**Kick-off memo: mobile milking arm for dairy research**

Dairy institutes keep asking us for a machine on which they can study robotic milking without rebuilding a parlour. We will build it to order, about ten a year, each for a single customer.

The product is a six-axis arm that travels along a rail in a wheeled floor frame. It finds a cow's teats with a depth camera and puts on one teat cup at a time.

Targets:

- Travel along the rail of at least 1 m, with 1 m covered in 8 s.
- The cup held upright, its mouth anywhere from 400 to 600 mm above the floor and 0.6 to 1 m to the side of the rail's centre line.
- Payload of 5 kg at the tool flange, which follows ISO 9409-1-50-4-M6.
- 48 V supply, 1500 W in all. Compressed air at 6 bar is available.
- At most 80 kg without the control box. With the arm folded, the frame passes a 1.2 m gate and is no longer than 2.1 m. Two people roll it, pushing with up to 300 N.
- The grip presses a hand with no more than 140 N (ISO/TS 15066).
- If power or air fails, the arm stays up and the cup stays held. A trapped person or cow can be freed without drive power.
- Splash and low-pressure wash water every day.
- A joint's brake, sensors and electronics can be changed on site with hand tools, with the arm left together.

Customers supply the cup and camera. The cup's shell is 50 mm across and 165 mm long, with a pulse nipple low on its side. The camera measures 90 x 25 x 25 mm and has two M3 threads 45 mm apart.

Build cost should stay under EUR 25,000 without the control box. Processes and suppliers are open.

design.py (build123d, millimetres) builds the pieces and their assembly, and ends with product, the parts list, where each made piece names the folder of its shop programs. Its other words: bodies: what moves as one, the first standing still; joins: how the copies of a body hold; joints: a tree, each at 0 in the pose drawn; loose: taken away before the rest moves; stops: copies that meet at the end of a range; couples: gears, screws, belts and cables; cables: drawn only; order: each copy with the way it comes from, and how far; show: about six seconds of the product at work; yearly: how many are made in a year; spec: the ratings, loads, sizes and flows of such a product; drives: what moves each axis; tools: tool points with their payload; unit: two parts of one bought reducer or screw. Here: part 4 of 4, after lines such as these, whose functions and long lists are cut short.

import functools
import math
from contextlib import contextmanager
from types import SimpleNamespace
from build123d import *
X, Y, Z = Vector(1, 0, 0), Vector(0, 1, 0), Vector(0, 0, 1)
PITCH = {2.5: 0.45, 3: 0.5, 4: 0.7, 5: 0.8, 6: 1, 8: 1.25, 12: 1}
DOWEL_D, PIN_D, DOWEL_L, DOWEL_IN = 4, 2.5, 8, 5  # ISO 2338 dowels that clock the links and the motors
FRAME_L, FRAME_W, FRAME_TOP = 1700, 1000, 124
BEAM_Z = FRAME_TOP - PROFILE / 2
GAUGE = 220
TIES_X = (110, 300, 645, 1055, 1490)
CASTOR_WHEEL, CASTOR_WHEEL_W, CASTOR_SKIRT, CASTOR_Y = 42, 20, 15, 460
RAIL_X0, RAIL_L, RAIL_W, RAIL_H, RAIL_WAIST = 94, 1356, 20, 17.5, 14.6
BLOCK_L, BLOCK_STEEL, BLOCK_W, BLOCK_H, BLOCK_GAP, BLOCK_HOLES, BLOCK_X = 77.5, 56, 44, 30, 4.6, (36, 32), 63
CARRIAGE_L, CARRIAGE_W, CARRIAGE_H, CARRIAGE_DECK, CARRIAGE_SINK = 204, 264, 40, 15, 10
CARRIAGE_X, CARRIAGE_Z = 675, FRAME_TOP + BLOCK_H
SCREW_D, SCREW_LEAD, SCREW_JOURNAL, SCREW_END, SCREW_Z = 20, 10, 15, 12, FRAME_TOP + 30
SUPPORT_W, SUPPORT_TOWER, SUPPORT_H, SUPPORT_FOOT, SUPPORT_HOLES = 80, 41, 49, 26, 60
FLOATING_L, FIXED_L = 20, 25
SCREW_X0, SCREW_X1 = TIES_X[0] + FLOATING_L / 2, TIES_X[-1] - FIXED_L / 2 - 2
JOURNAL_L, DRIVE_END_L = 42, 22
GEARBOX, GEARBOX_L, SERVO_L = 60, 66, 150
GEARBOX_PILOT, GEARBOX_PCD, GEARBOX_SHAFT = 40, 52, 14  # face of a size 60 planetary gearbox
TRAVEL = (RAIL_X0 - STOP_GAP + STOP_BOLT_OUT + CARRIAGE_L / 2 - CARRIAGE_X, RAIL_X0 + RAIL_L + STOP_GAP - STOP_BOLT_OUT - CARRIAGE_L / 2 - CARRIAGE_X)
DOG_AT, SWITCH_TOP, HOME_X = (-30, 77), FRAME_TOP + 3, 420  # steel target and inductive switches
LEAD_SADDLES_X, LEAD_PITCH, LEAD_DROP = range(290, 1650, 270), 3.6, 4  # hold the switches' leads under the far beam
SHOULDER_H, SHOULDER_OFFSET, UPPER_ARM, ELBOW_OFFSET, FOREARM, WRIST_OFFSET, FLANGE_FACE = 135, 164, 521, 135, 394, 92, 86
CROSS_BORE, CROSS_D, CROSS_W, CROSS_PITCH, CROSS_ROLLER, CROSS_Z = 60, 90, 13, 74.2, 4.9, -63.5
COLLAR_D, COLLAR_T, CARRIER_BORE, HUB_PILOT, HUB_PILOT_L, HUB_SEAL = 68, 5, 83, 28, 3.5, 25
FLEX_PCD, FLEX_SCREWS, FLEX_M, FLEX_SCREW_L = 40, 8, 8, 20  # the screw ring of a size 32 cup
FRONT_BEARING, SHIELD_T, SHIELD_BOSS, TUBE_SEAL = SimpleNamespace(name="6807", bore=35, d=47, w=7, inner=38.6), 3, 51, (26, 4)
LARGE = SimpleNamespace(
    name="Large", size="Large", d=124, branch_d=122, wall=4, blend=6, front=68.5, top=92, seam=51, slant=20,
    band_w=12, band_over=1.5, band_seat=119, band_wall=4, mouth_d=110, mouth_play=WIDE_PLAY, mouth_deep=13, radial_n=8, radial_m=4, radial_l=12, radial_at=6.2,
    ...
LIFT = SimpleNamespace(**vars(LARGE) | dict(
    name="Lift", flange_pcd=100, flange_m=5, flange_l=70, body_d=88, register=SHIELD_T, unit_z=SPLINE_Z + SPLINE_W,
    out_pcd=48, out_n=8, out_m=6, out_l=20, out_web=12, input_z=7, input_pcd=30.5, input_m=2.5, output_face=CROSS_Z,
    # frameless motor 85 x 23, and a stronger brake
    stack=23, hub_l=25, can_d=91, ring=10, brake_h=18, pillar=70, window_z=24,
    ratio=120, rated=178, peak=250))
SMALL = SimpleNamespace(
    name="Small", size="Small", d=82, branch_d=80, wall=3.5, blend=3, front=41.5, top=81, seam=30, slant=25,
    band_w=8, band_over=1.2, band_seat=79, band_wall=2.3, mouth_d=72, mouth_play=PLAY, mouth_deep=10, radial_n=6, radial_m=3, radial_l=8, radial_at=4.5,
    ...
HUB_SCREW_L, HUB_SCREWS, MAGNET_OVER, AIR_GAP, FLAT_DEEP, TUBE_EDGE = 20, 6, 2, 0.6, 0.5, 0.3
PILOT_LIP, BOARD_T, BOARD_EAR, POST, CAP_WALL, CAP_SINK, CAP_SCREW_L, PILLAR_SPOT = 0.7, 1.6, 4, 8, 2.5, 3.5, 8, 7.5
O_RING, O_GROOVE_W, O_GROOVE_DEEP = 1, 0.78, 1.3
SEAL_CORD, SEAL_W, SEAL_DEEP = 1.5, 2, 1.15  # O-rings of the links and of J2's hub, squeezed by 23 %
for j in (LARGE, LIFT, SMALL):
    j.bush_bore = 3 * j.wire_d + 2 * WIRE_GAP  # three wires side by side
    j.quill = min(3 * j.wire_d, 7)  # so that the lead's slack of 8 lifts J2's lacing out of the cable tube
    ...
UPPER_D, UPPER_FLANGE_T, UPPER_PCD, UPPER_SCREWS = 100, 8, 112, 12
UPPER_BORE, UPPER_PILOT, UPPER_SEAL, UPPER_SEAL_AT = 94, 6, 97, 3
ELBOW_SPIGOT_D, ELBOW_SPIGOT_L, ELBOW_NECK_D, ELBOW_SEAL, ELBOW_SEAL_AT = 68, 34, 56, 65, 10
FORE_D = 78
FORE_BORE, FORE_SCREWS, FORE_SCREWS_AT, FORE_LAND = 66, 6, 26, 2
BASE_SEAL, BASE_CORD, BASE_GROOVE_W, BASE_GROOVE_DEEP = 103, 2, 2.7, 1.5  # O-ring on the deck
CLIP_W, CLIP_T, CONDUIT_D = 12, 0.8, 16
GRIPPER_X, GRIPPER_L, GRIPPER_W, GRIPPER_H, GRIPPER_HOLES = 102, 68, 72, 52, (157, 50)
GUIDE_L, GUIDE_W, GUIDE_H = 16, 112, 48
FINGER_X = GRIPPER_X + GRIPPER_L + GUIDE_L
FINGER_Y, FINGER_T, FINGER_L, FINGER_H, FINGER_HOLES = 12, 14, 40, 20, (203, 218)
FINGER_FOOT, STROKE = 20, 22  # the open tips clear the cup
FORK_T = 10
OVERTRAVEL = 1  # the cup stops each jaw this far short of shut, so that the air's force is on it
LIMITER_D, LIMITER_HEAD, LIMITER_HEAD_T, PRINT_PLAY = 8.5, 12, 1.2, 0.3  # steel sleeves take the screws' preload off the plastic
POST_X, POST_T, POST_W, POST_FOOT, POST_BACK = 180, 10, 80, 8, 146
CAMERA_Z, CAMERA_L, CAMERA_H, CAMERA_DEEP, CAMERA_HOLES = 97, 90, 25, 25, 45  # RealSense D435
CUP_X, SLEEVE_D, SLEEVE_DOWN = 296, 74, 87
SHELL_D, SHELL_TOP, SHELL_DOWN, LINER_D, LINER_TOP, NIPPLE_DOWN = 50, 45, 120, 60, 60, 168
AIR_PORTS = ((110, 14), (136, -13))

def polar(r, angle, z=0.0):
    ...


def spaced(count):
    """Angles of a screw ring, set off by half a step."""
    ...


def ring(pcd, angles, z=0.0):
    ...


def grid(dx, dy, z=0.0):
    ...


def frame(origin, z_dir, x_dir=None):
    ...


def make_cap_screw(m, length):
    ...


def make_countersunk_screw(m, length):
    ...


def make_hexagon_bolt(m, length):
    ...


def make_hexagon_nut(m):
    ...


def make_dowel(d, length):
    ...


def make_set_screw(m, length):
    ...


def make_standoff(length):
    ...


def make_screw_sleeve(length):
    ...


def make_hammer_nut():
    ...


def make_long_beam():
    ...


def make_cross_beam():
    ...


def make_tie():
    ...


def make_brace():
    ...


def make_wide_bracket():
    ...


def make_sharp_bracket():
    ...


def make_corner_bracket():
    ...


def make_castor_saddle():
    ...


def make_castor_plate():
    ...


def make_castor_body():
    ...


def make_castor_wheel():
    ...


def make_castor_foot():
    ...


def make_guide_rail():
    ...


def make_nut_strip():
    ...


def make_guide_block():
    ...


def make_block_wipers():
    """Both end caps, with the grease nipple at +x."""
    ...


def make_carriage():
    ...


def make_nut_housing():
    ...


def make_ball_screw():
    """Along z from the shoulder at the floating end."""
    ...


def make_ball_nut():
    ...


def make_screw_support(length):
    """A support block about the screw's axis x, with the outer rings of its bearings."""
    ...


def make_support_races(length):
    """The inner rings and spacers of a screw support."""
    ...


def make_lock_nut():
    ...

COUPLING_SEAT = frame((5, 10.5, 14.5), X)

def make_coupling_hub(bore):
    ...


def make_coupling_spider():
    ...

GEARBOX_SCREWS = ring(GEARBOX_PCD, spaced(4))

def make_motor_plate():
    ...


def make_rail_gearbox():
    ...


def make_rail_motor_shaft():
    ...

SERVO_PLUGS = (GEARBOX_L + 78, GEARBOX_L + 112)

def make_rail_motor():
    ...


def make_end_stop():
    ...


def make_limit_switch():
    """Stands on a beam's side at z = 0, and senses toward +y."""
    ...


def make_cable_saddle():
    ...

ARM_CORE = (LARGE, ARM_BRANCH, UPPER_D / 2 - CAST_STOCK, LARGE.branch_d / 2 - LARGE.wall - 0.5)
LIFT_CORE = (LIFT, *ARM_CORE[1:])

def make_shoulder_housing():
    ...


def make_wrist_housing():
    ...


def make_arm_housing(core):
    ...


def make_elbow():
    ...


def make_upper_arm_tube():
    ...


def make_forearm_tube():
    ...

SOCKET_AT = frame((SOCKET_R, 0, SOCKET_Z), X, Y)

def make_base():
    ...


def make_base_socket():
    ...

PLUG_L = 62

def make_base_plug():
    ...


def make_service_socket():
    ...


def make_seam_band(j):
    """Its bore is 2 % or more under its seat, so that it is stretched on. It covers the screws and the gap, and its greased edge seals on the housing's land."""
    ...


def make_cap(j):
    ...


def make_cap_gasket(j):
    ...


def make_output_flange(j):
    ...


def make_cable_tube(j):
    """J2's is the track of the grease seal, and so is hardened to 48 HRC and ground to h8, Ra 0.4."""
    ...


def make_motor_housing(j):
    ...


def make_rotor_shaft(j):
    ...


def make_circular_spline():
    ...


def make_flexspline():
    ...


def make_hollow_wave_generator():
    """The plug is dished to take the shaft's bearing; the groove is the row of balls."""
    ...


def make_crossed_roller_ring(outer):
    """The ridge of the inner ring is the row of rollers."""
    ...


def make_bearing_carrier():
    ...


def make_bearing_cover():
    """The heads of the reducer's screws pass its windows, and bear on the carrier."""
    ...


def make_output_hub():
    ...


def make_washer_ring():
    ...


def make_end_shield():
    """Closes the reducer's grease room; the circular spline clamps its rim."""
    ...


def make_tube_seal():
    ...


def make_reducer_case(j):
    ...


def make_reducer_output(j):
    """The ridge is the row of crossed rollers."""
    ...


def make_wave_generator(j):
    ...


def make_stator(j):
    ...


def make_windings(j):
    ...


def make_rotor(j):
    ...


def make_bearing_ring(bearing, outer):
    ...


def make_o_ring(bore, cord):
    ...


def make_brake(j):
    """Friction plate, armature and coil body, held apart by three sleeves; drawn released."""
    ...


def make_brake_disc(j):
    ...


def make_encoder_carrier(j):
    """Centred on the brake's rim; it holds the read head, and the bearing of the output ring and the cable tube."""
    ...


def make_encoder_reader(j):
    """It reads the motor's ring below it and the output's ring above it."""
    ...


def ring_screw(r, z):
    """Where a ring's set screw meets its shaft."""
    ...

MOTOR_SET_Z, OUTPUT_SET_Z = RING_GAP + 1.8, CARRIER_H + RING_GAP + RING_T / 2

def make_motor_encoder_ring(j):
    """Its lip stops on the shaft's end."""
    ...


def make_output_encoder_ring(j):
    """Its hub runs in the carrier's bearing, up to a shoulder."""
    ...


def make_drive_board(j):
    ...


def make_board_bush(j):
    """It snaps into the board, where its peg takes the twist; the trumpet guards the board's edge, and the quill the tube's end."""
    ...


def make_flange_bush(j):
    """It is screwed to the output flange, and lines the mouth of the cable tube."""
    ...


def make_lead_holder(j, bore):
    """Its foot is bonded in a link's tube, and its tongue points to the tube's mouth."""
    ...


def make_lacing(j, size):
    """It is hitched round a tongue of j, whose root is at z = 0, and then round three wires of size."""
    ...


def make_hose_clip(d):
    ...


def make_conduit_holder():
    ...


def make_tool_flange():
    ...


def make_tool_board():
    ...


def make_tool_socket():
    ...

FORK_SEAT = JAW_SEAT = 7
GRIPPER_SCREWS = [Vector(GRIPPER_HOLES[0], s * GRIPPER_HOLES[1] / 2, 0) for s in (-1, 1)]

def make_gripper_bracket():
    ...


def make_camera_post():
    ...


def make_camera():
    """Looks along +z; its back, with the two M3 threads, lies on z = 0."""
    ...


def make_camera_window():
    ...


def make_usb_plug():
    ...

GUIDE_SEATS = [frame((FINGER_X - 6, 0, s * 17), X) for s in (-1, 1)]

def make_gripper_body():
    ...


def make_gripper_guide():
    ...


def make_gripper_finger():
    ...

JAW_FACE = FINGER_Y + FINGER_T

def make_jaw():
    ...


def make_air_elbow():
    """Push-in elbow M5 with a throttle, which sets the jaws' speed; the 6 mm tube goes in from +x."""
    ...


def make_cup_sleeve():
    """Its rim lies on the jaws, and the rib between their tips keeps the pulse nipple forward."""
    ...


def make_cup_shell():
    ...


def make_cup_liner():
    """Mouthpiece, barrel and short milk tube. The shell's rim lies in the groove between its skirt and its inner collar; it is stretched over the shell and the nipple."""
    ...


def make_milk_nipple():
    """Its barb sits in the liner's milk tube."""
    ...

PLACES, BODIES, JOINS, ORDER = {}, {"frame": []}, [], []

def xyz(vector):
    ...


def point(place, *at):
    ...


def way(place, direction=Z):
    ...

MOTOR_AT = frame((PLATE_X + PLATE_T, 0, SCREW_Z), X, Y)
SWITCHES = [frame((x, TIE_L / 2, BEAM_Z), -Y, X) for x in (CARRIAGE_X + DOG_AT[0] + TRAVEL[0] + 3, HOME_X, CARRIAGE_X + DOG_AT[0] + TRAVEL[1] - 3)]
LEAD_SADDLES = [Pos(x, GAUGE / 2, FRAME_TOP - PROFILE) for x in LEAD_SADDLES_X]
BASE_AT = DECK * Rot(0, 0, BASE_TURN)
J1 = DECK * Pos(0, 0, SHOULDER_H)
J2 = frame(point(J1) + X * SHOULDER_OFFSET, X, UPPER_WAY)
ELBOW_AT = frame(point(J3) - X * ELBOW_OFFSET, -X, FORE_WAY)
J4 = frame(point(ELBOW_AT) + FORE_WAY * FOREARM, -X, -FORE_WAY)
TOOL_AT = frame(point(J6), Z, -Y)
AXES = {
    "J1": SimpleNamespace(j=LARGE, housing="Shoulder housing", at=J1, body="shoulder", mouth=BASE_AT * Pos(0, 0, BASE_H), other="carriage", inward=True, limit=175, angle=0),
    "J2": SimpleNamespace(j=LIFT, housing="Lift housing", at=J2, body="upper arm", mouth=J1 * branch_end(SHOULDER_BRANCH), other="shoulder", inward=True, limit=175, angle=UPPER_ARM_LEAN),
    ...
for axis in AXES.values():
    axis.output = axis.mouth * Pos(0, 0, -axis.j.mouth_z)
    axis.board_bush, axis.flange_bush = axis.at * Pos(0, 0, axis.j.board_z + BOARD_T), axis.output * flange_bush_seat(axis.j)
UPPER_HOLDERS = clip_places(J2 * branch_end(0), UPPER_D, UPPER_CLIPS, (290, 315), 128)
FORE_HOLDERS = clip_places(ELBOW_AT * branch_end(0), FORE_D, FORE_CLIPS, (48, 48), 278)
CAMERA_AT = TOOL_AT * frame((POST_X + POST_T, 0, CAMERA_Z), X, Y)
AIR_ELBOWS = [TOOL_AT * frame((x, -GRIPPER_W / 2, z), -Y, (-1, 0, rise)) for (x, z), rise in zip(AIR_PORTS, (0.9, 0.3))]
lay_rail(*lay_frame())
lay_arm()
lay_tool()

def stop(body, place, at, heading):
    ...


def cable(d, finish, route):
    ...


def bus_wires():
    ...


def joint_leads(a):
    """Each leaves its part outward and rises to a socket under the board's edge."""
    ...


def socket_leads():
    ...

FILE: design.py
def outer_cables():
    world, socket = Location(), BASE_AT * SOCKET_AT
    held = lambda body, clips: [stop(body, holder, (0, 0, z), Z) for _, holder in clips for z in (-16, 16)]
    elbow, wrist = Pos(point(ELBOW_AT)), Pos(point(J4))
    mouth = wrist * Pos(-72, 72, 73)
    conduit = [stop("frame", world, (1640, 600, 8), (-1, -0.5, 0)), stop("frame", world, (1308, 345, 60), (-1, -0.6, 0.35)), stop("shoulder", J1, (310, 165, -105), (-1, -0.4, 0.7)), stop("upper arm", J2, (65, -90, 12), (1, 0.3, -0.6)),
               *held("upper arm", UPPER_HOLDERS), stop("upper arm", elbow, (35, 92, -68), (-1, 0, 0.55)), stop("forearm", elbow, (-48, 66, 10), (-0.25, -0.55, 1)), stop("forearm", elbow, (-42, 18, 64), (0.35, -0.8, 0.45)),
               *held("forearm", FORE_HOLDERS), stop("forearm", wrist, (-50, 102, 42), (-0.8, -0.1, 1)), stop("forearm", mouth, (0, 0, 0), (0, -1, 0.15))]
    start = lambda x, z: stop("forearm", mouth, (x, 0, z), (0, -1, 0.15))
    binding = wrist * frame((16, -68, -8), (0.5, -0.55, -0.75), (-0.55, -0.5, 0))  # tape holds the three together
    bound = lambda angle: stop("wrist 1", binding, polar(3.5, angle), Z)
    tape = [stop("wrist 1", binding, (0, 0, z), Z) for z in (-9, 9)]
    usb = [start(-3, -2), stop("forearm", wrist, (-45, -28, 48), (0.3, -0.8, -0.6)), bound(0), stop("tool", TOOL_AT, (135, -50, 53), X), stop("tool", CAMERA_AT, (-CAMERA_L / 2 - 5, -23, 7), Y)]
    air = [[start(3, z), stop("forearm", wrist, (-8, -4 + z, 64), (0.5, -0.8, -0.3)), bound(turn), stop("tool", port, (30, 0, 13), -X), stop("tool", port, (9, 0, 13), -X)]
           for port, z, turn in zip(AIR_ELBOWS, (-3, 3.5), (120, 240))]
    supply = [stop("carriage", socket, (0, 0, PLUG_L), Z), stop("carriage", world, (625, -172, 179), (0.45, -0.6, -0.7)), stop("frame", world, (860, -306, 8), (1, -0.3, -0.05)), stop("frame", world, (1060, -333, 7), (1, -0.13, 0.03)),
              stop("frame", world, (1470, -397, 119), (1, -0.05, 0.28)), stop("frame", world, (1685, -388, 146), X), stop("frame", world, (2095, -310, 7), (1, 0.2, -0.05))]
    wrapped = Pos(FRAME_L - 12, -165, FRAME_TOP + CONDUIT_D / 2 + 2)
    servo = [[stop("frame", MOTOR_AT, (-GEARBOX / 2 - 8, 0, z), -X), stop("frame", wrapped, (x, 0, 0), -Y)] for z, x in zip(SERVO_PLUGS, (-3.5, 3.5))]
    loom = [stop("frame", wrapped, (0, 0, 0), -Y), stop("frame", wrapped, (0, -165, -1), -Y), stop("frame", wrapped, (70, -250, -8), (1, -0.3, -0.2)), stop("frame", world, (2090, -370, 8), (1, 0.4, 0))]
    switches = []
    for k, place in zip((1, 0, -1), SWITCHES):
        under = [stop("frame", saddle, (0, k * LEAD_PITCH, -LEAD_DROP), X) for saddle in LEAD_SADDLES if point(saddle).X > point(place).X + 100]
        switches.append([stop("frame", place, (10, 15, 14), X), stop("frame", place, (32, -10, 14), -Y), stop("frame", place, (60, -30, 4), (1, 0, -0.8)), *under,
                         stop("frame", world, (FRAME_L + 20, GAUGE / 2 + k * LEAD_PITCH, BEAM_Z - 30), X), stop("frame", world, (2000 + k * LEAD_PITCH, -400, 2), (0.3, -1, 0))])
    return [cable(CONDUIT_D, "grey plastic", conduit), cable(5, "black rubber", usb), *[cable(6, "clear", tube) for tube in air], cable(14, "black plastic", tape), cable(14, "black rubber", supply),
            *[cable(7, "black rubber", lead) for lead in servo], cable(CONDUIT_D, "grey plastic", loom), *[cable(3, "black plastic", lead) for lead in switches]]


def copies(piece, shape):
    return [place * shape for place in PLACES[piece]]


if __name__ == "__main__":
    assembly = Compound(children=[
        *copies("Long beam", make_long_beam()),  # Long beam
        *copies("Nut strip", make_nut_strip()),  # Nut strip
        *copies("Tie", make_tie()),  # Tie
        *copies("Corner bracket", make_corner_bracket()),  # Corner bracket
        *copies("Cross beam", make_cross_beam()),  # Cross beam
        *copies("Brace", make_brace()),  # Brace
        *copies("Sharp bracket", make_sharp_bracket()),  # Sharp bracket
        *copies("Wide bracket", make_wide_bracket()),  # Wide bracket
        *copies("Castor saddle", make_castor_saddle()),  # Castor saddle
        *copies("Castor plate", make_castor_plate()),  # Castor plate
        *copies("Castor body", make_castor_body()),  # Castor body
        *copies("Castor wheel", make_castor_wheel()),  # Castor wheel
        *copies("Castor foot", make_castor_foot()),  # Castor foot
        *copies("Guide rail", make_guide_rail()),  # Guide rail
        *copies("Guide block", make_guide_block()),  # Guide block
        *copies("Block wipers", make_block_wipers()),  # Block wipers
        *copies("Ball screw", make_ball_screw()),  # Ball screw
        *copies("Ball nut", make_ball_nut()),  # Ball nut
        *copies("Nut housing", make_nut_housing()),  # Nut housing
        *copies("Floating support", make_screw_support(FLOATING_L)),  # Floating support
        *copies("Floating support races", make_support_races(FLOATING_L)),  # Floating support races
        *copies("Fixed support", make_screw_support(FIXED_L)),  # Fixed support
        *copies("Fixed support races", make_support_races(FIXED_L + 4)),  # Fixed support races
        *copies("Lock nut", make_lock_nut()),  # Lock nut
        *copies("Carriage", make_carriage()),  # Carriage
        *copies("Coupling screw hub", make_coupling_hub(SCREW_END)),  # Coupling screw hub
        *copies("Coupling spider", make_coupling_spider()),  # Coupling spider
        *copies("Coupling motor hub", make_coupling_hub(GEARBOX_SHAFT)),  # Coupling motor hub
        *copies("Motor plate", make_motor_plate()),  # Motor plate
        *copies("Rail gearbox", make_rail_gearbox()),  # Rail gearbox
        *copies("Rail motor", make_rail_motor()),  # Rail motor
        *copies("Rail motor shaft", make_rail_motor_shaft()),  # Rail motor shaft
        *copies("End stop", make_end_stop()),  # End stop
        *copies("Limit switch", make_limit_switch()),  # Limit switch
        *copies("Cable saddle", make_cable_saddle()),  # Cable saddle
        *copies("Base", make_base()),  # Base
        *copies("Base O-ring", make_o_ring(BASE_SEAL, BASE_CORD)),  # Base O-ring
        *copies("Hub O-ring", make_o_ring(HUB_SEAL, SEAL_CORD)),  # Hub O-ring
        *copies("Upper arm O-ring", make_o_ring(UPPER_SEAL, SEAL_CORD)),  # Upper arm O-ring
        *copies("Elbow O-ring", make_o_ring(ELBOW_SEAL, SEAL_CORD)),  # Elbow O-ring
        *copies("Base socket", make_base_socket()),  # Base socket
        *copies("Service socket", make_service_socket()),  # Service socket
        *copies("Shoulder housing", make_shoulder_housing()),  # Shoulder housing
        *copies("Large O-ring", make_o_ring(LARGE.can_d, O_RING)),  # Large O-ring
        *copies("Large motor housing", make_motor_housing(LARGE)),  # Large motor housing
        *copies("Large stator", make_stator(LARGE)),  # Large stator
        *copies("Large windings", make_windings(LARGE)),  # Large windings
        *copies("Large rotor shaft", make_rotor_shaft(LARGE)),  # Large rotor shaft
        *copies("Large rotor", make_rotor(LARGE)),  # Large rotor
        *copies("Large reducer case", make_reducer_case(LARGE)),  # Large reducer case
        *copies("Large reducer output", make_reducer_output(LARGE)),  # Large reducer output
        *copies("Large wave generator", make_wave_generator(LARGE)),  # Large wave generator
        *copies("Large output flange", make_output_flange(LARGE)),  # Large output flange
        *copies("Large cable tube", make_cable_tube(LARGE)),  # Large cable tube
        *copies("Large bearing outer ring", make_bearing_ring(LARGE.bearing, True)),  # Large bearing outer ring
        *copies("Large bearing inner ring", make_bearing_ring(LARGE.bearing, False)),  # Large bearing inner ring
        *copies("Large brake", make_brake(LARGE)),  # Large brake
        *copies("Large brake disc", make_brake_disc(LARGE)),  # Large brake disc
        *copies("Large motor encoder ring", make_motor_encoder_ring(LARGE)),  # Large motor encoder ring
        *copies("Large output encoder ring", make_output_encoder_ring(LARGE)),  # Large output encoder ring
        *copies("Large encoder carrier", make_encoder_carrier(LARGE)),  # Large encoder carrier
        *copies("Large tube bearing outer ring", make_bearing_ring(LARGE.tube_bearing, True)),  # Large tube bearing outer ring
        *copies("Large tube bearing inner ring", make_bearing_ring(LARGE.tube_bearing, False)),  # Large tube bearing inner ring
        *copies("Large encoder reader", make_encoder_reader(LARGE)),  # Large encoder reader
        *copies("Large cap gasket", make_cap_gasket(LARGE)),  # Large cap gasket
        *copies("Large drive board", make_drive_board(LARGE)),  # Large drive board
        *copies("Large seam band", make_seam_band(LARGE)),  # Large seam band
        *copies("Lift housing", make_arm_housing(LIFT_CORE)),  # Lift housing
        *copies("Lift O-ring", make_o_ring(LIFT.can_d, O_RING)),  # Lift O-ring
        *copies("Lift motor housing", make_motor_housing(LIFT)),  # Lift motor housing
        *copies("Lift stator", make_stator(LIFT)),  # Lift stator
        *copies("Lift windings", make_windings(LIFT)),  # Lift windings
        *copies("Lift rotor shaft", make_rotor_shaft(LIFT)),  # Lift rotor shaft
        *copies("Lift rotor", make_rotor(LIFT)),  # Lift rotor
        *copies("Lift tube seal", make_tube_seal()),  # Lift tube seal
        *copies("Lift end shield", make_end_shield()),  # Lift end shield
        *copies("Lift front bearing outer ring", make_bearing_ring(FRONT_BEARING, True)),  # Lift front bearing outer ring
        *copies("Lift front bearing inner ring", make_bearing_ring(FRONT_BEARING, False)),  # Lift front bearing inner ring
        *copies("Lift wave generator", make_hollow_wave_generator()),  # Lift wave generator
        *copies("Lift bearing carrier", make_bearing_carrier()),  # Lift bearing carrier
        *copies("Lift output bearing outer ring", make_crossed_roller_ring(True)),  # Lift output bearing outer ring
        *copies("Lift output bearing inner ring", make_crossed_roller_ring(False)),  # Lift output bearing inner ring
        *copies("Lift output hub", make_output_hub()),  # Lift output hub
        *copies("Lift flexspline", make_flexspline()),  # Lift flexspline
        *copies("Lift washer ring", make_washer_ring()),  # Lift washer ring
        *copies("Lift circular spline", make_circular_spline()),  # Lift circular spline
        *copies("Lift bearing cover", make_bearing_cover()),  # Lift bearing cover
        *copies("Lift output flange", make_output_flange(LIFT)),  # Lift output flange
        *copies("Lift cable tube", make_cable_tube(LIFT)),  # Lift cable tube
        *copies("Lift brake", make_brake(LIFT)),  # Lift brake
        *copies("Lift brake disc", make_brake_disc(LIFT)),  # Lift brake disc
        *copies("Arm housing", make_arm_housing(ARM_CORE)),  # Arm housing
        *copies("Upper arm tube", make_upper_arm_tube()),  # Upper arm tube
        *copies("Elbow", make_elbow()),  # Elbow
        *copies("Forearm tube", make_forearm_tube()),  # Forearm tube
        *copies("Wrist housing", make_wrist_housing()),  # Wrist housing
        *copies("Small O-ring", make_o_ring(SMALL.can_d, O_RING)),  # Small O-ring
        *copies("Small motor housing", make_motor_housing(SMALL)),  # Small motor housing
        *copies("Small stator", make_stator(SMALL)),  # Small stator
        *copies("Small windings", make_windings(SMALL)),  # Small windings
        *copies("Small rotor shaft", make_rotor_shaft(SMALL)),  # Small rotor shaft
        *copies("Small rotor", make_rotor(SMALL)),  # Small rotor
        *copies("Small reducer case", make_reducer_case(SMALL)),  # Small reducer case
        *copies("Small reducer output", make_reducer_output(SMALL)),  # Small reducer output
        *copies("Small wave generator", make_wave_generator(SMALL)),  # Small wave generator
        *copies("Small output flange", make_output_flange(SMALL)),  # Small output flange
        *copies("Small cable tube", make_cable_tube(SMALL)),  # Small cable tube
        *copies("Small bearing outer ring", make_bearing_ring(SMALL.bearing, True)),  # Small bearing outer ring
        *copies("Small bearing inner ring", make_bearing_ring(SMALL.bearing, False)),  # Small bearing inner ring
        *copies("Small brake", make_brake(SMALL)),  # Small brake
        *copies("Small brake disc", make_brake_disc(SMALL)),  # Small brake disc
        *copies("Small motor encoder ring", make_motor_encoder_ring(SMALL)),  # Small motor encoder ring
        *copies("Small output encoder ring", make_output_encoder_ring(SMALL)),  # Small output encoder ring
        *copies("Small encoder carrier", make_encoder_carrier(SMALL)),  # Small encoder carrier
        *copies("Small tube bearing outer ring", make_bearing_ring(SMALL.tube_bearing, True)),  # Small tube bearing outer ring
        *copies("Small tube bearing inner ring", make_bearing_ring(SMALL.tube_bearing, False)),  # Small tube bearing inner ring
        *copies("Small encoder reader", make_encoder_reader(SMALL)),  # Small encoder reader
        *copies("Small cap gasket", make_cap_gasket(SMALL)),  # Small cap gasket
        *copies("Small drive board", make_drive_board(SMALL)),  # Small drive board
        *copies("Small seam band", make_seam_band(SMALL)),  # Small seam band
        *copies("Large board bush", make_board_bush(LARGE)),  # Large board bush
        *copies("Small board bush", make_board_bush(SMALL)),  # Small board bush
        *copies("Large flange bush", make_flange_bush(LARGE)),  # Large flange bush
        *copies("Small flange bush", make_flange_bush(SMALL)),  # Small flange bush
        *copies("Upper arm lead holder", make_lead_holder(LARGE, UPPER_BORE)),  # Upper arm lead holder
        *copies("Forearm lead holder", make_lead_holder(SMALL, FORE_BORE)),  # Forearm lead holder
        *copies("Large lacing", make_lacing(LARGE, LARGE)),  # Large lacing
        *copies("Elbow lacing", make_lacing(LARGE, SMALL)),  # Elbow lacing
        *copies("Small lacing", make_lacing(SMALL, SMALL)),  # Small lacing
        *copies("Tool flange", make_tool_flange()),  # Tool flange
        *copies("Tool board", make_tool_board()),  # Tool board
        *copies("Tool socket", make_tool_socket()),  # Tool socket
        *copies("Large cap", make_cap(LARGE)),  # Large cap
        *copies("Sealing screw M3x8", make_cap_screw(3, CAP_SCREW_L)),  # Sealing screw M3x8
        *copies("Small cap", make_cap(SMALL)),  # Small cap
        *copies("Base plug", make_base_plug()),  # Base plug
        *copies("Upper arm clip", make_hose_clip(UPPER_D)),  # Upper arm clip
        *copies("Conduit holder", make_conduit_holder()),  # Conduit holder
        *copies("Forearm clip", make_hose_clip(FORE_D)),  # Forearm clip
        *copies("Gripper bracket", make_gripper_bracket()),  # Gripper bracket
        *copies("Screw sleeve 7", make_screw_sleeve(7)),  # Screw sleeve 7
        *copies("Gripper body", make_gripper_body()),  # Gripper body
        *copies("Gripper guide", make_gripper_guide()),  # Gripper guide
        *copies("Gripper finger", make_gripper_finger()),  # Gripper finger
        *copies("Screw sleeve 10", make_screw_sleeve(10)),  # Screw sleeve 10
        *copies("Camera post", make_camera_post()),  # Camera post
        *copies("Screw sleeve 18", make_screw_sleeve(18)),  # Screw sleeve 18
        *copies("Camera", make_camera()),  # Camera
        *copies("Camera window", make_camera_window()),  # Camera window
        *copies("USB plug", make_usb_plug()),  # USB plug
        *copies("Air elbow", make_air_elbow()),  # Air elbow
        *copies("Jaw", make_jaw()),  # Jaw
        *copies("Cup sleeve", make_cup_sleeve()),  # Cup sleeve
        *copies("Cup shell", make_cup_shell()),  # Cup shell
        *copies("Cup liner", make_cup_liner()),  # Cup liner
        *copies("Milk nipple", make_milk_nipple()),  # Milk nipple
        *copies("Bolt M6x30", make_hexagon_bolt(6, 30)),  # Bolt M6x30
        *copies("Bolt M8x55", make_hexagon_bolt(8, 55)),  # Bolt M8x55
        *copies("Countersunk screw M3x12", make_countersunk_screw(3, 12)),  # Countersunk screw M3x12
        *copies("Countersunk screw M3x8", make_countersunk_screw(3, 8)),  # Countersunk screw M3x8
        *copies("Countersunk screw M4x12", make_countersunk_screw(4, 12)),  # Countersunk screw M4x12
        *copies("Countersunk screw M4x16", make_countersunk_screw(4, 16)),  # Countersunk screw M4x16
        *copies("Dowel", make_dowel(6, 16)),  # Dowel
        *copies("Dowel 2.5x8", make_dowel(PIN_D, DOWEL_L)),  # Dowel 2.5x8
        *copies("Dowel 4x8", make_dowel(DOWEL_D, DOWEL_L)),  # Dowel 4x8
        *copies("Hammer nut", make_hammer_nut()),  # Hammer nut
        *copies("Nut M6", make_hexagon_nut(6)),  # Nut M6
        *copies("Nut M8", make_hexagon_nut(8)),  # Nut M8
        *copies("Screw M2.5x10", make_cap_screw(2.5, 10)),  # Screw M2.5x10
        *copies("Screw M2.5x20", make_cap_screw(2.5, 20)),  # Screw M2.5x20
        *copies("Screw M2.5x5", make_cap_screw(2.5, 5)),  # Screw M2.5x5
        *copies("Screw M3x10", make_cap_screw(3, 10)),  # Screw M3x10
        *copies("Screw M3x12", make_cap_screw(3, 12)),  # Screw M3x12
        *copies("Screw M3x16", make_cap_screw(3, 16)),  # Screw M3x16
        *copies("Screw M3x20", make_cap_screw(3, 20)),  # Screw M3x20
        *copies("Screw M3x25", make_cap_screw(3, 25)),  # Screw M3x25
        *copies("Screw M3x30", make_cap_screw(3, 30)),  # Screw M3x30
        *copies("Screw M3x6", make_cap_screw(3, 6)),  # Screw M3x6
        *copies("Screw M3x8", make_cap_screw(3, 8)),  # Screw M3x8
        *copies("Screw M4x12", make_cap_screw(4, 12)),  # Screw M4x12
        *copies("Screw M4x20", make_cap_screw(4, 20)),  # Screw M4x20
        *copies("Screw M5x10", make_cap_screw(5, 10)),  # Screw M5x10
        *copies("Screw M5x20", make_cap_screw(5, 20)),  # Screw M5x20
        *copies("Screw M5x35", make_cap_screw(5, 35)),  # Screw M5x35
        *copies("Screw M5x70", make_cap_screw(5, 70)),  # Screw M5x70
        *copies("Screw M6x16", make_cap_screw(6, 16)),  # Screw M6x16
        *copies("Screw M6x20", make_cap_screw(6, 20)),  # Screw M6x20
        *copies("Screw M6x30", make_cap_screw(6, 30)),  # Screw M6x30
        *copies("Screw M6x35", make_cap_screw(6, 35)),  # Screw M6x35
        *copies("Screw M8x20", make_cap_screw(8, 20)),  # Screw M8x20
        *copies("Screw M8x30", make_cap_screw(8, 30)),  # Screw M8x30
        *copies("Set screw M2.5x4", make_set_screw(2.5, 4)),  # Set screw M2.5x4
        *copies("Standoff 8", make_standoff(POST)),  # Standoff 8
        *copies("Standoff 70", make_standoff(LIFT.pillar)),  # Standoff 70
        *copies("Standoff 75", make_standoff(SMALL.pillar)),  # Standoff 75
        *copies("Standoff 110", make_standoff(LARGE.pillar)),  # Standoff 110
    ])


# ================================================================ product
def made(material, finish, *names):
    return {name: {"folder": name.lower().replace(" ", "_"), "material": material, "finish": finish} for name in names}


def bought(name, material, finish, grams, threads=(), **more):
    return {"bought": name, "material": material, "finish": finish, "grams": grams, **({"threads": list(threads)} if threads else {}), **more}


def thread(d, start, run, male=False, pitch=None):
    return {"male": male, "d": d, "pitch": pitch or PITCH[d], "from": xyz(start), "to": xyz(Vector(start) + run)}


def standard_parts():
    kinds = {"Screw": "ISO4762", "Countersunk screw": "ISO10642", "Set screw": "ISO4026", "Bolt": "ISO4017", "Nut": "ISO4032"}
    sized = [(name, *name.rsplit(" ", 1)) for name in PLACES if " " in name]
    parts = {name: {"bought": f"{kinds[kind]} {size}"} for name, kind, size in sized if kind in kinds and size[0] == "M"}
    for name in ("Screw M6x16", "Screw M5x10", "Screw M5x20"):
        parts[name]["finish"] = "blackened steel"
    for name in (f"Screw M{FLEX_M}x{FLEX_SCREW_L}", f"Screw M{LIFT.out_m}x{LIFT.out_l}"):
        parts[name]["material"] = "alloy steel, class 12.9"
    for h in (LARGE.pillar, LIFT.pillar, SMALL.pillar, POST):
        parts[f"Standoff {h}"] = bought(f"male-female hexagon standoff M3 x {h} + 6, 5.5 across flats, zinc-plated steel", "free-cutting steel 11SMnPb30", "zinc steel", round(0.2 * h, 1), [thread(3, (0, 0, 0), -6 * Z, True), thread(3, (0, 0, h), -6 * Z)])
    return parts


def thin_bearing(piece, bearing, grams):
    name = f"sealed thin ball bearing {bearing.name}-2RS, {bearing.bore} x {bearing.d} x {bearing.w}"
    return {f"{piece} {side} ring": bought(name, "bearing steel", "bright steel", g) for side, g in zip(("outer", "inner"), grams)}


def flange_alloy(j):
    """J2's output flange lies under the heads of class 12.9 screws."""
    return "aluminium 7075-T6" if j is LIFT else "aluminium 6061-T6"


def drive_parts(j, motor, brake, grams):
    n, brake = j.name, f"slim spring-applied brake {brake}, 48 V, bore {j.tail_d}, {j.brake_d} x {j.brake_h}"
    return {
        **made(flange_alloy(j), "aluminium", f"{n} output flange"),
        **made("aluminium 6061-T6", "aluminium", f"{n} motor housing"),
        **made("stainless steel 420" if j is LIFT else "stainless steel 304", "stainless steel", f"{n} cable tube"),
        **made("steel C45", "blackened steel", f"{n} rotor shaft"),
        f"{n} stator": bought(motor, "laminated silicon steel", "steel", grams[0]),
        f"{n} windings": bought(motor, "copper, potted", "copper", grams[1]),
        f"{n} rotor": bought(motor, "steel ring with neodymium magnets", "nickel", grams[2]),
        f"{n} brake": bought(brake, "mild steel S235", "zinc steel", grams[3]),
        f"{n} brake disc": bought(brake, "steel hub, disc with linings", "black linings", grams[4]),
        f"{n} O-ring": {"bought": f"ORING {j.can_d}x{O_RING}"},
    }


def reducer_unit(j, size, grams):
    n, reducer = j.name, f"strain wave reducer, high-torque hollow unit {size} with crossed roller bearing, {j.ratio} to 1, {j.rated} N m, bore {j.bore}"
    return {
        f"{n} reducer case": bought(reducer, "alloy steel", "grey steel", grams[0]),
        f"{n} reducer output": bought(reducer, "bearing steel", "bright steel", grams[1], [thread(j.out_m, p, 6 * Z) for p in ring(j.out_pcd, spaced(j.out_n), j.output_face)]),
        f"{n} wave generator": bought(reducer, "alloy steel", "bright steel", grams[2], [thread(j.input_m, p, -5.5 * Z) for p in ring(j.input_pcd, spaced(HUB_SCREWS), j.hub_z)]),
    }


def reducer_set():
    reducer = f"strain wave reducer, high-torque cup component set 32 with hollow plug, {LIFT.ratio} to 1, {LIFT.rated} N m"
    bearing = f"crossed roller bearing {CROSS_BORE} x {CROSS_D} x {CROSS_W}, split outer ring, sealed, 24.3 kN"
    return {
        **made("aluminium 6061-T6", "aluminium", "Lift bearing carrier", "Lift end shield"),
        **made("alloy steel 42CrMo4", "blackened steel", "Lift bearing cover"),
        **made("steel C45", "blackened steel", "Lift output hub", "Lift washer ring"),
        "Lift circular spline": bought(reducer, "cast iron", "grey steel", 445),
        "Lift flexspline": bought(reducer, "alloy steel", "bright steel", 178),
        "Lift wave generator": bought(reducer, "bearing steel", "bright steel", 267),
        "Lift output bearing outer ring": bought(bearing, "bearing steel", "ground steel", 173),
        "Lift output bearing inner ring": bought(bearing, "bearing steel", "ground steel", 127),
        **thin_bearing("Lift front bearing", FRONT_BEARING, (19, 10)),
        "Lift tube seal": bought(f"grease seal {LIFT.tube_d} x {TUBE_SEAL[0]} x {TUBE_SEAL[1]}, NBR", "rubber NBR", "black rubber", 2),
    }


def rear_parts(j, grams):
    n, bearing = j.size, f"BEARING {j.bearing.name}"
    set_screw = lambda r, z: [thread(2.5, point(ring_screw(r, z)), -(j.encoder_d / 2 - r) * X)]
    return {
        **made("aluminium 6061-T6", "aluminium", f"{n} encoder carrier"),
        **made("PA12", "#1d2128 plastic", f"{n} cap"),
        **made("PA12", "white plastic", f"{n} board bush", f"{n} flange bush"),
        **made("rubber EPDM", "black rubber", f"{n} seam band"),
        **made("foam", "black rubber", f"{n} cap gasket"),
        **made("FR4", "green", f"{n} drive board"),
        f"{n} encoder reader": bought(f"twin read head for magnetic encoder rings {j.encoder_d}, absolute 19 bit, 3.3 V, SPI", "aluminium 6061-T6", "black aluminium", grams[0]),
        f"{n} motor encoder ring": bought(f"magnetic encoder ring {j.encoder_d}, bore {j.tail_d}, with set screw thread", "stainless steel 430", "black magnetic face on steel", grams[1], set_screw(j.tail_d / 2, MOTOR_SET_Z)),
        f"{n} output encoder ring": bought(f"magnetic encoder ring {j.encoder_d}, bore {j.tube_d}, with hub and set screw thread", "stainless steel 430", "black magnetic face on steel", grams[2], set_screw(j.tube_d / 2, OUTPUT_SET_Z)),
        f"{n} bearing outer ring": {"bought": bearing}, f"{n} bearing inner ring": {"bought": bearing},
        **thin_bearing(f"{n} tube bearing", j.tube_bearing, grams[3:]),
    }

def arm_joint(name, a):
    on, moves = (a.other, a.body) if a.inward else (a.body, a.other)
    hinge = {"type": "hinge", "at": xyz(point(a.at)), "axis": xyz(way(a.at))}
    return [{"name": name, "on": on, "moves": moves, **hinge, "range": [-a.limit - a.angle, a.limit - a.angle]}, {"name": name + " rotor", "on": a.body, "moves": name + " rotor", **hinge}]


CASTOR = "levelling castor 40F, 42 mm wheel, 54 mm plate, 50 kg"
BLOCK = "profile rail carriage 20, standard, 17.8 kN"
BALL_SCREW = f"ball screw and nut {SCREW_D} x {SCREW_LEAD}, thread {SCREW_X1 - SCREW_X0:.0f} long, 11 kN"
SUPPORT = f"ball screw support {SCREW_JOURNAL}, block {SUPPORT_W} x {SUPPORT_H}, two M6 at {SUPPORT_HOLES}"
FLOATING, FIXED = SUPPORT + ", floating, with bearing 6002", SUPPORT + ", fixed, with two angular contact bearings 7002"
COUPLING = "jaw coupling 30 x 40 with clamping hubs 12 and 14, 12 N m"
SERVO = "servo gear motor 60 mm, 48 V 400 W, encoder, 24 V brake, planetary gearbox 3 to 1, 3.6 N m"
GRIPPER = f"parallel air gripper, double-acting cylinder bore 40 with closing spring, long stroke {2 * STROKE}, 34 N a bar and 60 N by the spring"
CAMERA = "depth camera Intel RealSense D435, USB 5 V"
AT_TEAT, BELOW_TEAT = {"J2": 16, "J3": 30, "J4": 46}, {"J2": 22, "J3": 38.5, "J4": 60.5}

product = {
    "name": "Rail-mounted milking cobot",
    "yearly": 10,
    "pieces": {
        **made("aluminium 6063-T6", "#d5d8da aluminium", "Long beam", "Cross beam", "Tie", "Brace"),
        **made("aluminium 6061-T6", "#d5d8da aluminium", "Wide bracket", "Sharp bracket", "Castor saddle"),
        **made("aluminium 6061-T6", "aluminium", "Nut housing", "Motor plate", "End stop", "Tool flange"),
        "Carriage": {"folder": "carriage", "material": "aluminium 6061-T6", "finish": "aluminium", "threads": [thread(8, (*DOG_AT, CARRIAGE_H), -CARRIAGE_DECK * Z)]},
        **made("aluminium 6061-T6", "#1b1d22 aluminium", "Base"),
        **made("aluminium 6061-T6", "white paint", "Upper arm tube", "Forearm tube"),
        **made("aluminium A356", "white paint", "Shoulder housing", "Lift housing", "Arm housing", "Wrist housing", "Elbow"),
        **made("mild steel S235", "zinc steel", "Nut strip"),
        **made("PA12", "white plastic", "Gripper bracket", "Cup sleeve"),
        **made("PA12", "#e6e6d4 plastic", "Camera post"),
        **made("PA12", "#23292e plastic", "Jaw"),
        **made("FR4", "green", "Tool board"),
        **standard_parts(),
        **drive_parts(LARGE, "frameless torque motor 85 x 13, bore 51, 1.4 N m, with thermistor", "2 N m", (164, 168, 120, 380, 40)),
        **drive_parts(LIFT, "frameless torque motor 85 x 23, bore 51, 2.4 N m, wound for 3000 rpm, with thermistor", "3.2 N m", (291, 170, 191, 440, 45)),
        **drive_parts(SMALL, "frameless torque motor 50 x 14, bore 26, 0.42 N m, with thermistor", "0.4 N m", (69, 43, 49, 100, 14)),
        **reducer_unit(LARGE, 25, (1428, 420, 200)),
        **reducer_set(),
        **reducer_unit(SMALL, 14, (483, 142, 68)),
        **rear_parts(LARGE, (3, 33, 44, 4.5, 2.6)),
        **rear_parts(SMALL, (2, 22, 27, 2.2, 1.2)),
        **{f"{name} O-ring": {"bought": f"ORING {bore}x{cord}"} for name, bore, cord in (("Base", BASE_SEAL, BASE_CORD), ("Hub", HUB_SEAL, SEAL_CORD), ("Upper arm", UPPER_SEAL, SEAL_CORD), ("Elbow", ELBOW_SEAL, SEAL_CORD))},
        **made("PA12", "white plastic", "Upper arm lead holder", "Forearm lead holder"),
        **{f"{name} lacing": bought("waxed polyester lacing twine, flat 1.5 x 0.35, 130 N, hitched and knotted", "twine", "black fabric", 0.1, flexible=True) for name in ("Large", "Elbow", "Small")},
        "Dowel": {"bought": "ISO2338 6x16"},
        **{f"Dowel {d:g}x{DOWEL_L}": {"bought": f"ISO2338 {d:g}x{DOWEL_L}"} for d in (PIN_D, DOWEL_D)},
        f"Sealing screw M3x{CAP_SCREW_L}": bought(f"self-sealing socket head screw M3 x {CAP_SCREW_L}, seal ring under the head, A2", "stainless steel 304", "stainless steel", 0.9, [thread(3, (0, 0, 0), -CAP_SCREW_L * Z, True)]),
        "Cable saddle": bought("adhesive cable saddle 16 x 20, eye 12 x 4.5", "PA6", "black plastic", 2),
        **{f"Screw sleeve {h}": bought(f"headed compression limiter M6, {LIMITER_D} x {h}, steel", "mild steel S235", "blackened steel", round(0.5 + 0.22 * h, 1)) for h in (JAW_SEAT, FORK_T, FORK_T + POST_FOOT)},
        "Hammer nut": bought("hammer nut for profile 40, slot 8, M6, steel", "mild steel", "zinc steel", 4.6, [thread(6, (0, 0, 2.2), -7.2 * Z)]),
        "Corner bracket": bought("die-cast corner bracket 40 x 40 for slot 8 profile", "aluminium A380", "aluminium", 52),
        "Castor plate": bought(CASTOR, "mild steel S235", "black paint", 85),
        "Castor body": bought(CASTOR, "aluminium A380", "#e9e1d0 paint", 170, [thread(8, (0, 0, CASTOR_SKIRT), 19 * Z)]),
        "Castor wheel": bought(CASTOR, "PA6", "black plastic", 45),
        "Castor foot": bought("rubber pad 33 on M8 spindle, for levelling castor 40F", "mild steel S235", "black rubber", 40, [thread(8, (0, 0, CASTOR_SKIRT), 15 * Z, True)]),
        "Guide rail": bought(f"profile rail 20, {RAIL_L} long", "bearing steel", "#77767a steel", 3000),
        "Guide block": bought(BLOCK, "bearing steel", "blackened steel", 280, [thread(5, p, -6 * Z) for p in grid(*BLOCK_HOLES, BLOCK_H)]),
        "Block wipers": bought(BLOCK, "acetal (POM)", "#1c5a50 plastic", 20),
        "Ball screw": bought(BALL_SCREW, "bearing steel", "bright steel", 3200, [thread(SCREW_JOURNAL, (0, 0, SCREW_X1 - SCREW_X0 + JOURNAL_L), -14 * Z, True, 1)]),
        "Ball nut": bought(BALL_SCREW, "bearing steel", "grey steel", 338),
        "Floating support": bought(FLOATING, "steel C45", "blackened steel", 340),
        "Floating support races": bought(FLOATING, "bearing steel", "bright steel", 25),
        "Fixed support": bought(FIXED, "steel C45", "blackened steel", 470),
        "Fixed support races": bought(FIXED, "bearing steel", "bright steel", 45),
        "Lock nut": bought("bearing lock nut M15 x 1", "steel C45", "blackened steel", 18, [thread(SCREW_JOURNAL, (0, 0, 0), 8 * Z, False, 1)]),
        "Coupling screw hub": bought(COUPLING, "aluminium 7075-T6", "aluminium", 28, [thread(3, point(COUPLING_SEAT, 0, 0, -5.6), -10 * X)]),
        "Coupling motor hub": bought(COUPLING, "aluminium 7075-T6", "aluminium", 26, [thread(3, point(COUPLING_SEAT, 0, 0, -5.6), -10 * X)]),
        "Coupling spider": bought(COUPLING, "TPU", "#a3262c plastic", 4),
        "Rail gearbox": bought(SERVO, "alloy steel", "bright steel", 800, [thread(5, p, 10 * Z) for p in GEARBOX_SCREWS]),
        "Rail motor": bought(SERVO, "aluminium A380", "black paint", 1700),
        "Rail motor shaft": bought(SERVO, "alloy steel", "bright steel", 100),
        "Limit switch": bought("inductive proximity switch, block type, 5 mm, 24 V PNP", "PBT-GF30", "black plastic", 25),
        "Base socket": bought("circular flange socket 28 with flange gasket, 48 V 25 A, power, release line, earth and CAN", "zinc", "nickel", 45, [thread(24, (0, 0, 5), 12 * Z, True, 1.5)]),
        "Base plug": bought("circular cable plug 28 with coupling nut, 48 V 25 A", "zinc", "nickel", 85, [thread(24, (0, 0, 7), 10 * Z, False, 1.5)]),
        "Service socket": bought("circular connector M12, 5 pins, 60 V 4 A, panel, front mount, with screw cap: release line, 0 V and CAN", "brass", "black plastic", 25, [thread(12, (0, 0, 0), -14 * Z, True)]),
        "Tool socket": bought("circular connector M8, 4 pins, panel, front mount, 30 V, with seal ring and cap", "brass", "black plastic", 5, [thread(8, (0, 0, 0), -8 * Z, True, 1)]),
        "Upper arm clip": bought("worm drive hose clip 90 to 110, 12 wide", "stainless steel 304", "stainless steel", 36, flexible=True),
        "Forearm clip": bought("worm drive hose clip 70 to 90, 12 wide", "stainless steel 304", "stainless steel", 31, flexible=True),
        "Conduit holder": bought("conduit holder 16 with cable tie", "PA6", "black plastic", 4),
        "Gripper body": bought(GRIPPER, "aluminium 6063-T6", "#a4a3a3 aluminium", 640, [thread(6, p + Z * s * GRIPPER_H / 2, -13 * s * Z) for p in GRIPPER_SCREWS for s in (-1, 1)] + [thread(5, (x, -GRIPPER_W / 2, z), 6 * Y) for x, z in AIR_PORTS]
                              + [thread(5, point(seat, 0, 0, 6 - GUIDE_L), -12 * X) for seat in GUIDE_SEATS]),
        "Gripper guide": bought(GRIPPER, "stainless steel 420", "#5c5b57 steel", 420),
        "Gripper finger": bought(GRIPPER, "stainless steel 420", "bright steel", 105, [thread(6, (x, JAW_FACE, 0), -FINGER_T * Y) for x in FINGER_HOLES]),
        "Air elbow": bought("push-in elbow M5 with exhaust throttle, 6 mm tube, swivelling, 10 bar", "brass", "nickel", 11, [thread(5, (0, 0, 0), -4 * Z, True)]),
        "Camera": bought(CAMERA, "aluminium 6063-T6", "aluminium", 66, [thread(3, (s * CAMERA_HOLES / 2, 0, 0), 4 * Z) for s in (-1, 1)]),
        "Camera window": bought(CAMERA, "PC", "#14191f plastic", 6),
        "USB plug": bought("USB-C plug, right-angled", "PVC", "black plastic", 6),
        "Cup shell": bought(f"teat cup shell {SHELL_D} x {SHELL_TOP + SHELL_DOWN} with pulse nipple", "stainless steel 304", "stainless steel", 257),
        "Cup liner": bought("teat cup liner, food grade", "silicone", "#ebe3c8 silicone", 84),
        "Milk nipple": bought("milk hose nipple 9", "stainless steel 304", "stainless steel", 22),
    },
    "bodies": BODIES,
    "joins": JOINS,
    "joints": [
        {"name": "rail", "type": "slide", "on": "frame", "moves": "carriage", "at": [CARRIAGE_X, 0, CARRIAGE_Z], "axis": [1, 0, 0], "range": list(TRAVEL)},
        {"name": "screw", "type": "hinge", "on": "frame", "moves": "screw", "at": [TIES_X[-1], 0, SCREW_Z], "axis": [1, 0, 0]},
        # J1 to J5 turn 175 degrees each way from their zero, J6 360; the controller keeps the links off each other and off the frame.
        *[joint for name, a in AXES.items() for joint in arm_joint(name, a)],
        *[{"name": f"{side} jaw", "type": "slide", "on": "tool", "moves": f"{side} jaw", "at": xyz(point(TOOL_AT, FINGER_X, s * JAW_FACE, 0)), "axis": [s, 0, 0], "range": [-OVERTRAVEL, STROKE - OVERTRAVEL]} for side, s in (("far", 1), ("near", -1))],
        # The jaws clamp the cup, whose rim also lies on them; it comes out upward once they open
        {"name": "cup", "type": "slide", "on": "tool", "moves": "cup", "at": xyz(point(TOOL_AT, CUP_X, 0, 0)), "axis": [0, 0, 1], "range": [0, 220], "loose": True},
    ],
    "stops": [{"joint": "rail", "at": end, "between": ["Carriage-1", f"Bolt M6x30-{k}"]} for end, k in zip(TRAVEL, (1, 3))],
    "couples": [
        {"follows": "screw", "drive": "rail", "ratio": -360 / SCREW_LEAD, "between": ["Ball screw-1", "Ball nut-1"], "unit": True},
        *[{"follows": name + " rotor", "drive": name, "ratio": a.j.ratio if a.inward else -a.j.ratio, "between": [a.generator, a.flexspline], "unit": True} for name, a in AXES.items()],
    ],
    # Stretched out level with the tool and 5 kg at the flange, J2 holds 165 N m of its 178, and its brake (3.2 N m x 120) 2.3 times that load.
    # J4 then holds 12.8 N m: over its rated 10, but under the 14 that the unit allows as a mean; with the cup alone it holds 7.
    # The jaws open with 5 bar, and shut with 2 bar and the spring: 128 N each, less than the 140 N that ISO/TS 15066 allows on a hand.
    "drives": [
        {"joint": "rail", "by": ["Rail motor-1", "Rail motor shaft-1"], "rated": 1500, "peak": 3000, "speed": 150, "brake": True},
        *[{"joint": name, "by": [a.stator, a.rotor], "rated": a.j.rated, "peak": a.j.peak, "speed": a.j.speed, "brake": True} for name, a in AXES.items()],
        *[{"joint": f"{side} jaw", "by": ["Gripper body-1", f"Gripper finger-{k}"], "rated": 128, "peak": 135, "speed": 50} for k, side in enumerate(("far", "near"), 1)],
    ],
    "tools": [{"on": "Tool flange-1", "at": xyz(point(TOOL_AT, FLANGE_FACE, 0, 0)), "payload_kg": 5}],
    # The control box (left out) holds the supplies with their fuses, a brake chopper for each 48 V rail (51 V, 2 ohm, 200 W, on the motors' side of the contactors),
    # the rail's servo drive, the gripper's valves and the stop button. Mains stays in the box. The base is earthed through its socket's shell, the rail motor through its power cable.
    # The stop button opens two contactors in the 48 V rails, opens the release line, and drops the dump valve. The arm's brake coils and gate drivers are fed by
    # the release line alone, so they fall whatever the bus or the processors do; the gripper's spring keeps the cup with 60 N.
    # To move the arm without drive power, the hand unit on the control box (48 V battery, axis selector, hold-to-run button) is plugged into the service socket. It feeds the release line alone:
    #   that wakes the processors through a diode, the bridges stay without their bus, and the chosen joint opens its brake with its windings shorted, so that the link sinks slowly.
    #   Should a processor be dead, that joint's cap is unscrewed: the button SW1 on its board opens the brake through Q8 for as long as it is pressed.
    #   For the rail, its motor's power cable is moved from the control box to the unit's second outlet, which feeds only the 24 V brake.
    # 48 V 25 A, arm: 14 mm cable > base socket > J1 > J2 > J3 drive boards (2.5 mm2, XT60 plugs) > 7 A fuse on J3's board > J4 > J5 > J6 drive boards > tool board
    #   with a 1 A fuse (0.75 mm2, Nano-Fit and Micro-Fit plugs). The controller keeps the arm's draw under 1100 W. Each board has a suppressor diode.
    # 48 V 1.5 A, release line: two cores of the yellow lead, whose other two are the CAN pair; from board to board on GH plugs.
    #   Sockets of each drive board: J1 and J2 bus, J6 and J7 yellow lead, J9 the wrist's bus; J4 brake coil, two leads, switched by Q7 or Q8; J5 both encoders, grey lead;
    #   J8 the windings' thermistor, white lead; J3 motor, blue leads: in the large joints two of 0.75 mm2 a phase, each on a 13 A Mini-Fit HCS contact
    #   (peak 25 A in J2, 21 A in J1 and J3), in the wrist one a phase on Micro-Fit (peak 6 A). The Mini-Fit's latch looks outward, above the housing's rim.
    #   12 V for the gates is made from the release line, 3.3 V from the bus or the release line.
    # 48 V 10 A, rail: servo drive > power cable (motor and 24 V brake) and encoder cable, both in one wrap to the rail motor.
    #   The controller holds its draw to what the arm, the release line and the control box leave of 1500 W.
    # 24 V 1 A: two limit switches and the home switch, each by its own three-core lead to an input of the servo drive.
    # 24 V 0.5 A, tool socket: made on the tool board, grey lead from its J2. Service socket: release line, 0 V and CAN, four cores from the base socket.
    # 5 V 0.7 A, camera: USB cable in the conduit. Air: dump valve > 5/2 valve > two 6 mm tubes in the conduit, the one that shuts the jaws through a 2 bar regulator.
    # The ranges are those of the bare arm. With the milking tool on, the controller keeps J4 to 0 .. 120, J5 to -100 .. 10 and J6 to -20 .. 20, where the tool's cable and tubes stay slack.
    "cables": [*bus_wires(), *[lead for a in AXES.values() for lead in joint_leads(a)], *socket_leads(), *outer_cables()],
    "order": ORDER,
    "show": [
        {"move": {"rail": -380, "J1": 25, "J2": -30, "J3": 55, "J4": 25, "J5": -25}, "seconds": 1.1},
        {"move": {"rail": 260, "J1": 0, "J2": 18, "J3": 52, "J4": 70, "J5": 0}, "seconds": 1.5},
        {"move": {"J1": 12, "J5": -20, "J6": 8, **BELOW_TEAT}, "seconds": 0.7},
        {"move": {"J6": 0, **AT_TEAT}, "seconds": 0.6},
        {"move": {"far jaw": STROKE - OVERTRAVEL, "near jaw": STROKE - OVERTRAVEL}, "seconds": 0.3},
        {"move": {"cup": 120, **BELOW_TEAT}, "seconds": 0.6},
        {"move": {"cup": 0, **AT_TEAT}, "seconds": 0.6},
        {"move": {"far jaw": 0, "near jaw": 0}, "seconds": 0.3},
        {"move": {"rail": 0, "J1": 0, "J2": 0, "J3": 0, "J4": 0, "J5": 0}, "seconds": 1.1},
    ],
    "spec": {"grams": 70500, "volts": 48, "watts": 1500, "mates": [["Tool flange-1", "PCD 50"]],
             "flows": [{"of": "milk", "bar": 0.42, "in": xyz(point(TOOL_AT, CUP_X, 0, LINER_TOP - 3)), "out": xyz(point(TOOL_AT, CUP_X, 0, 3 - NIPPLE_DOWN)), "bore": 6}]},
}
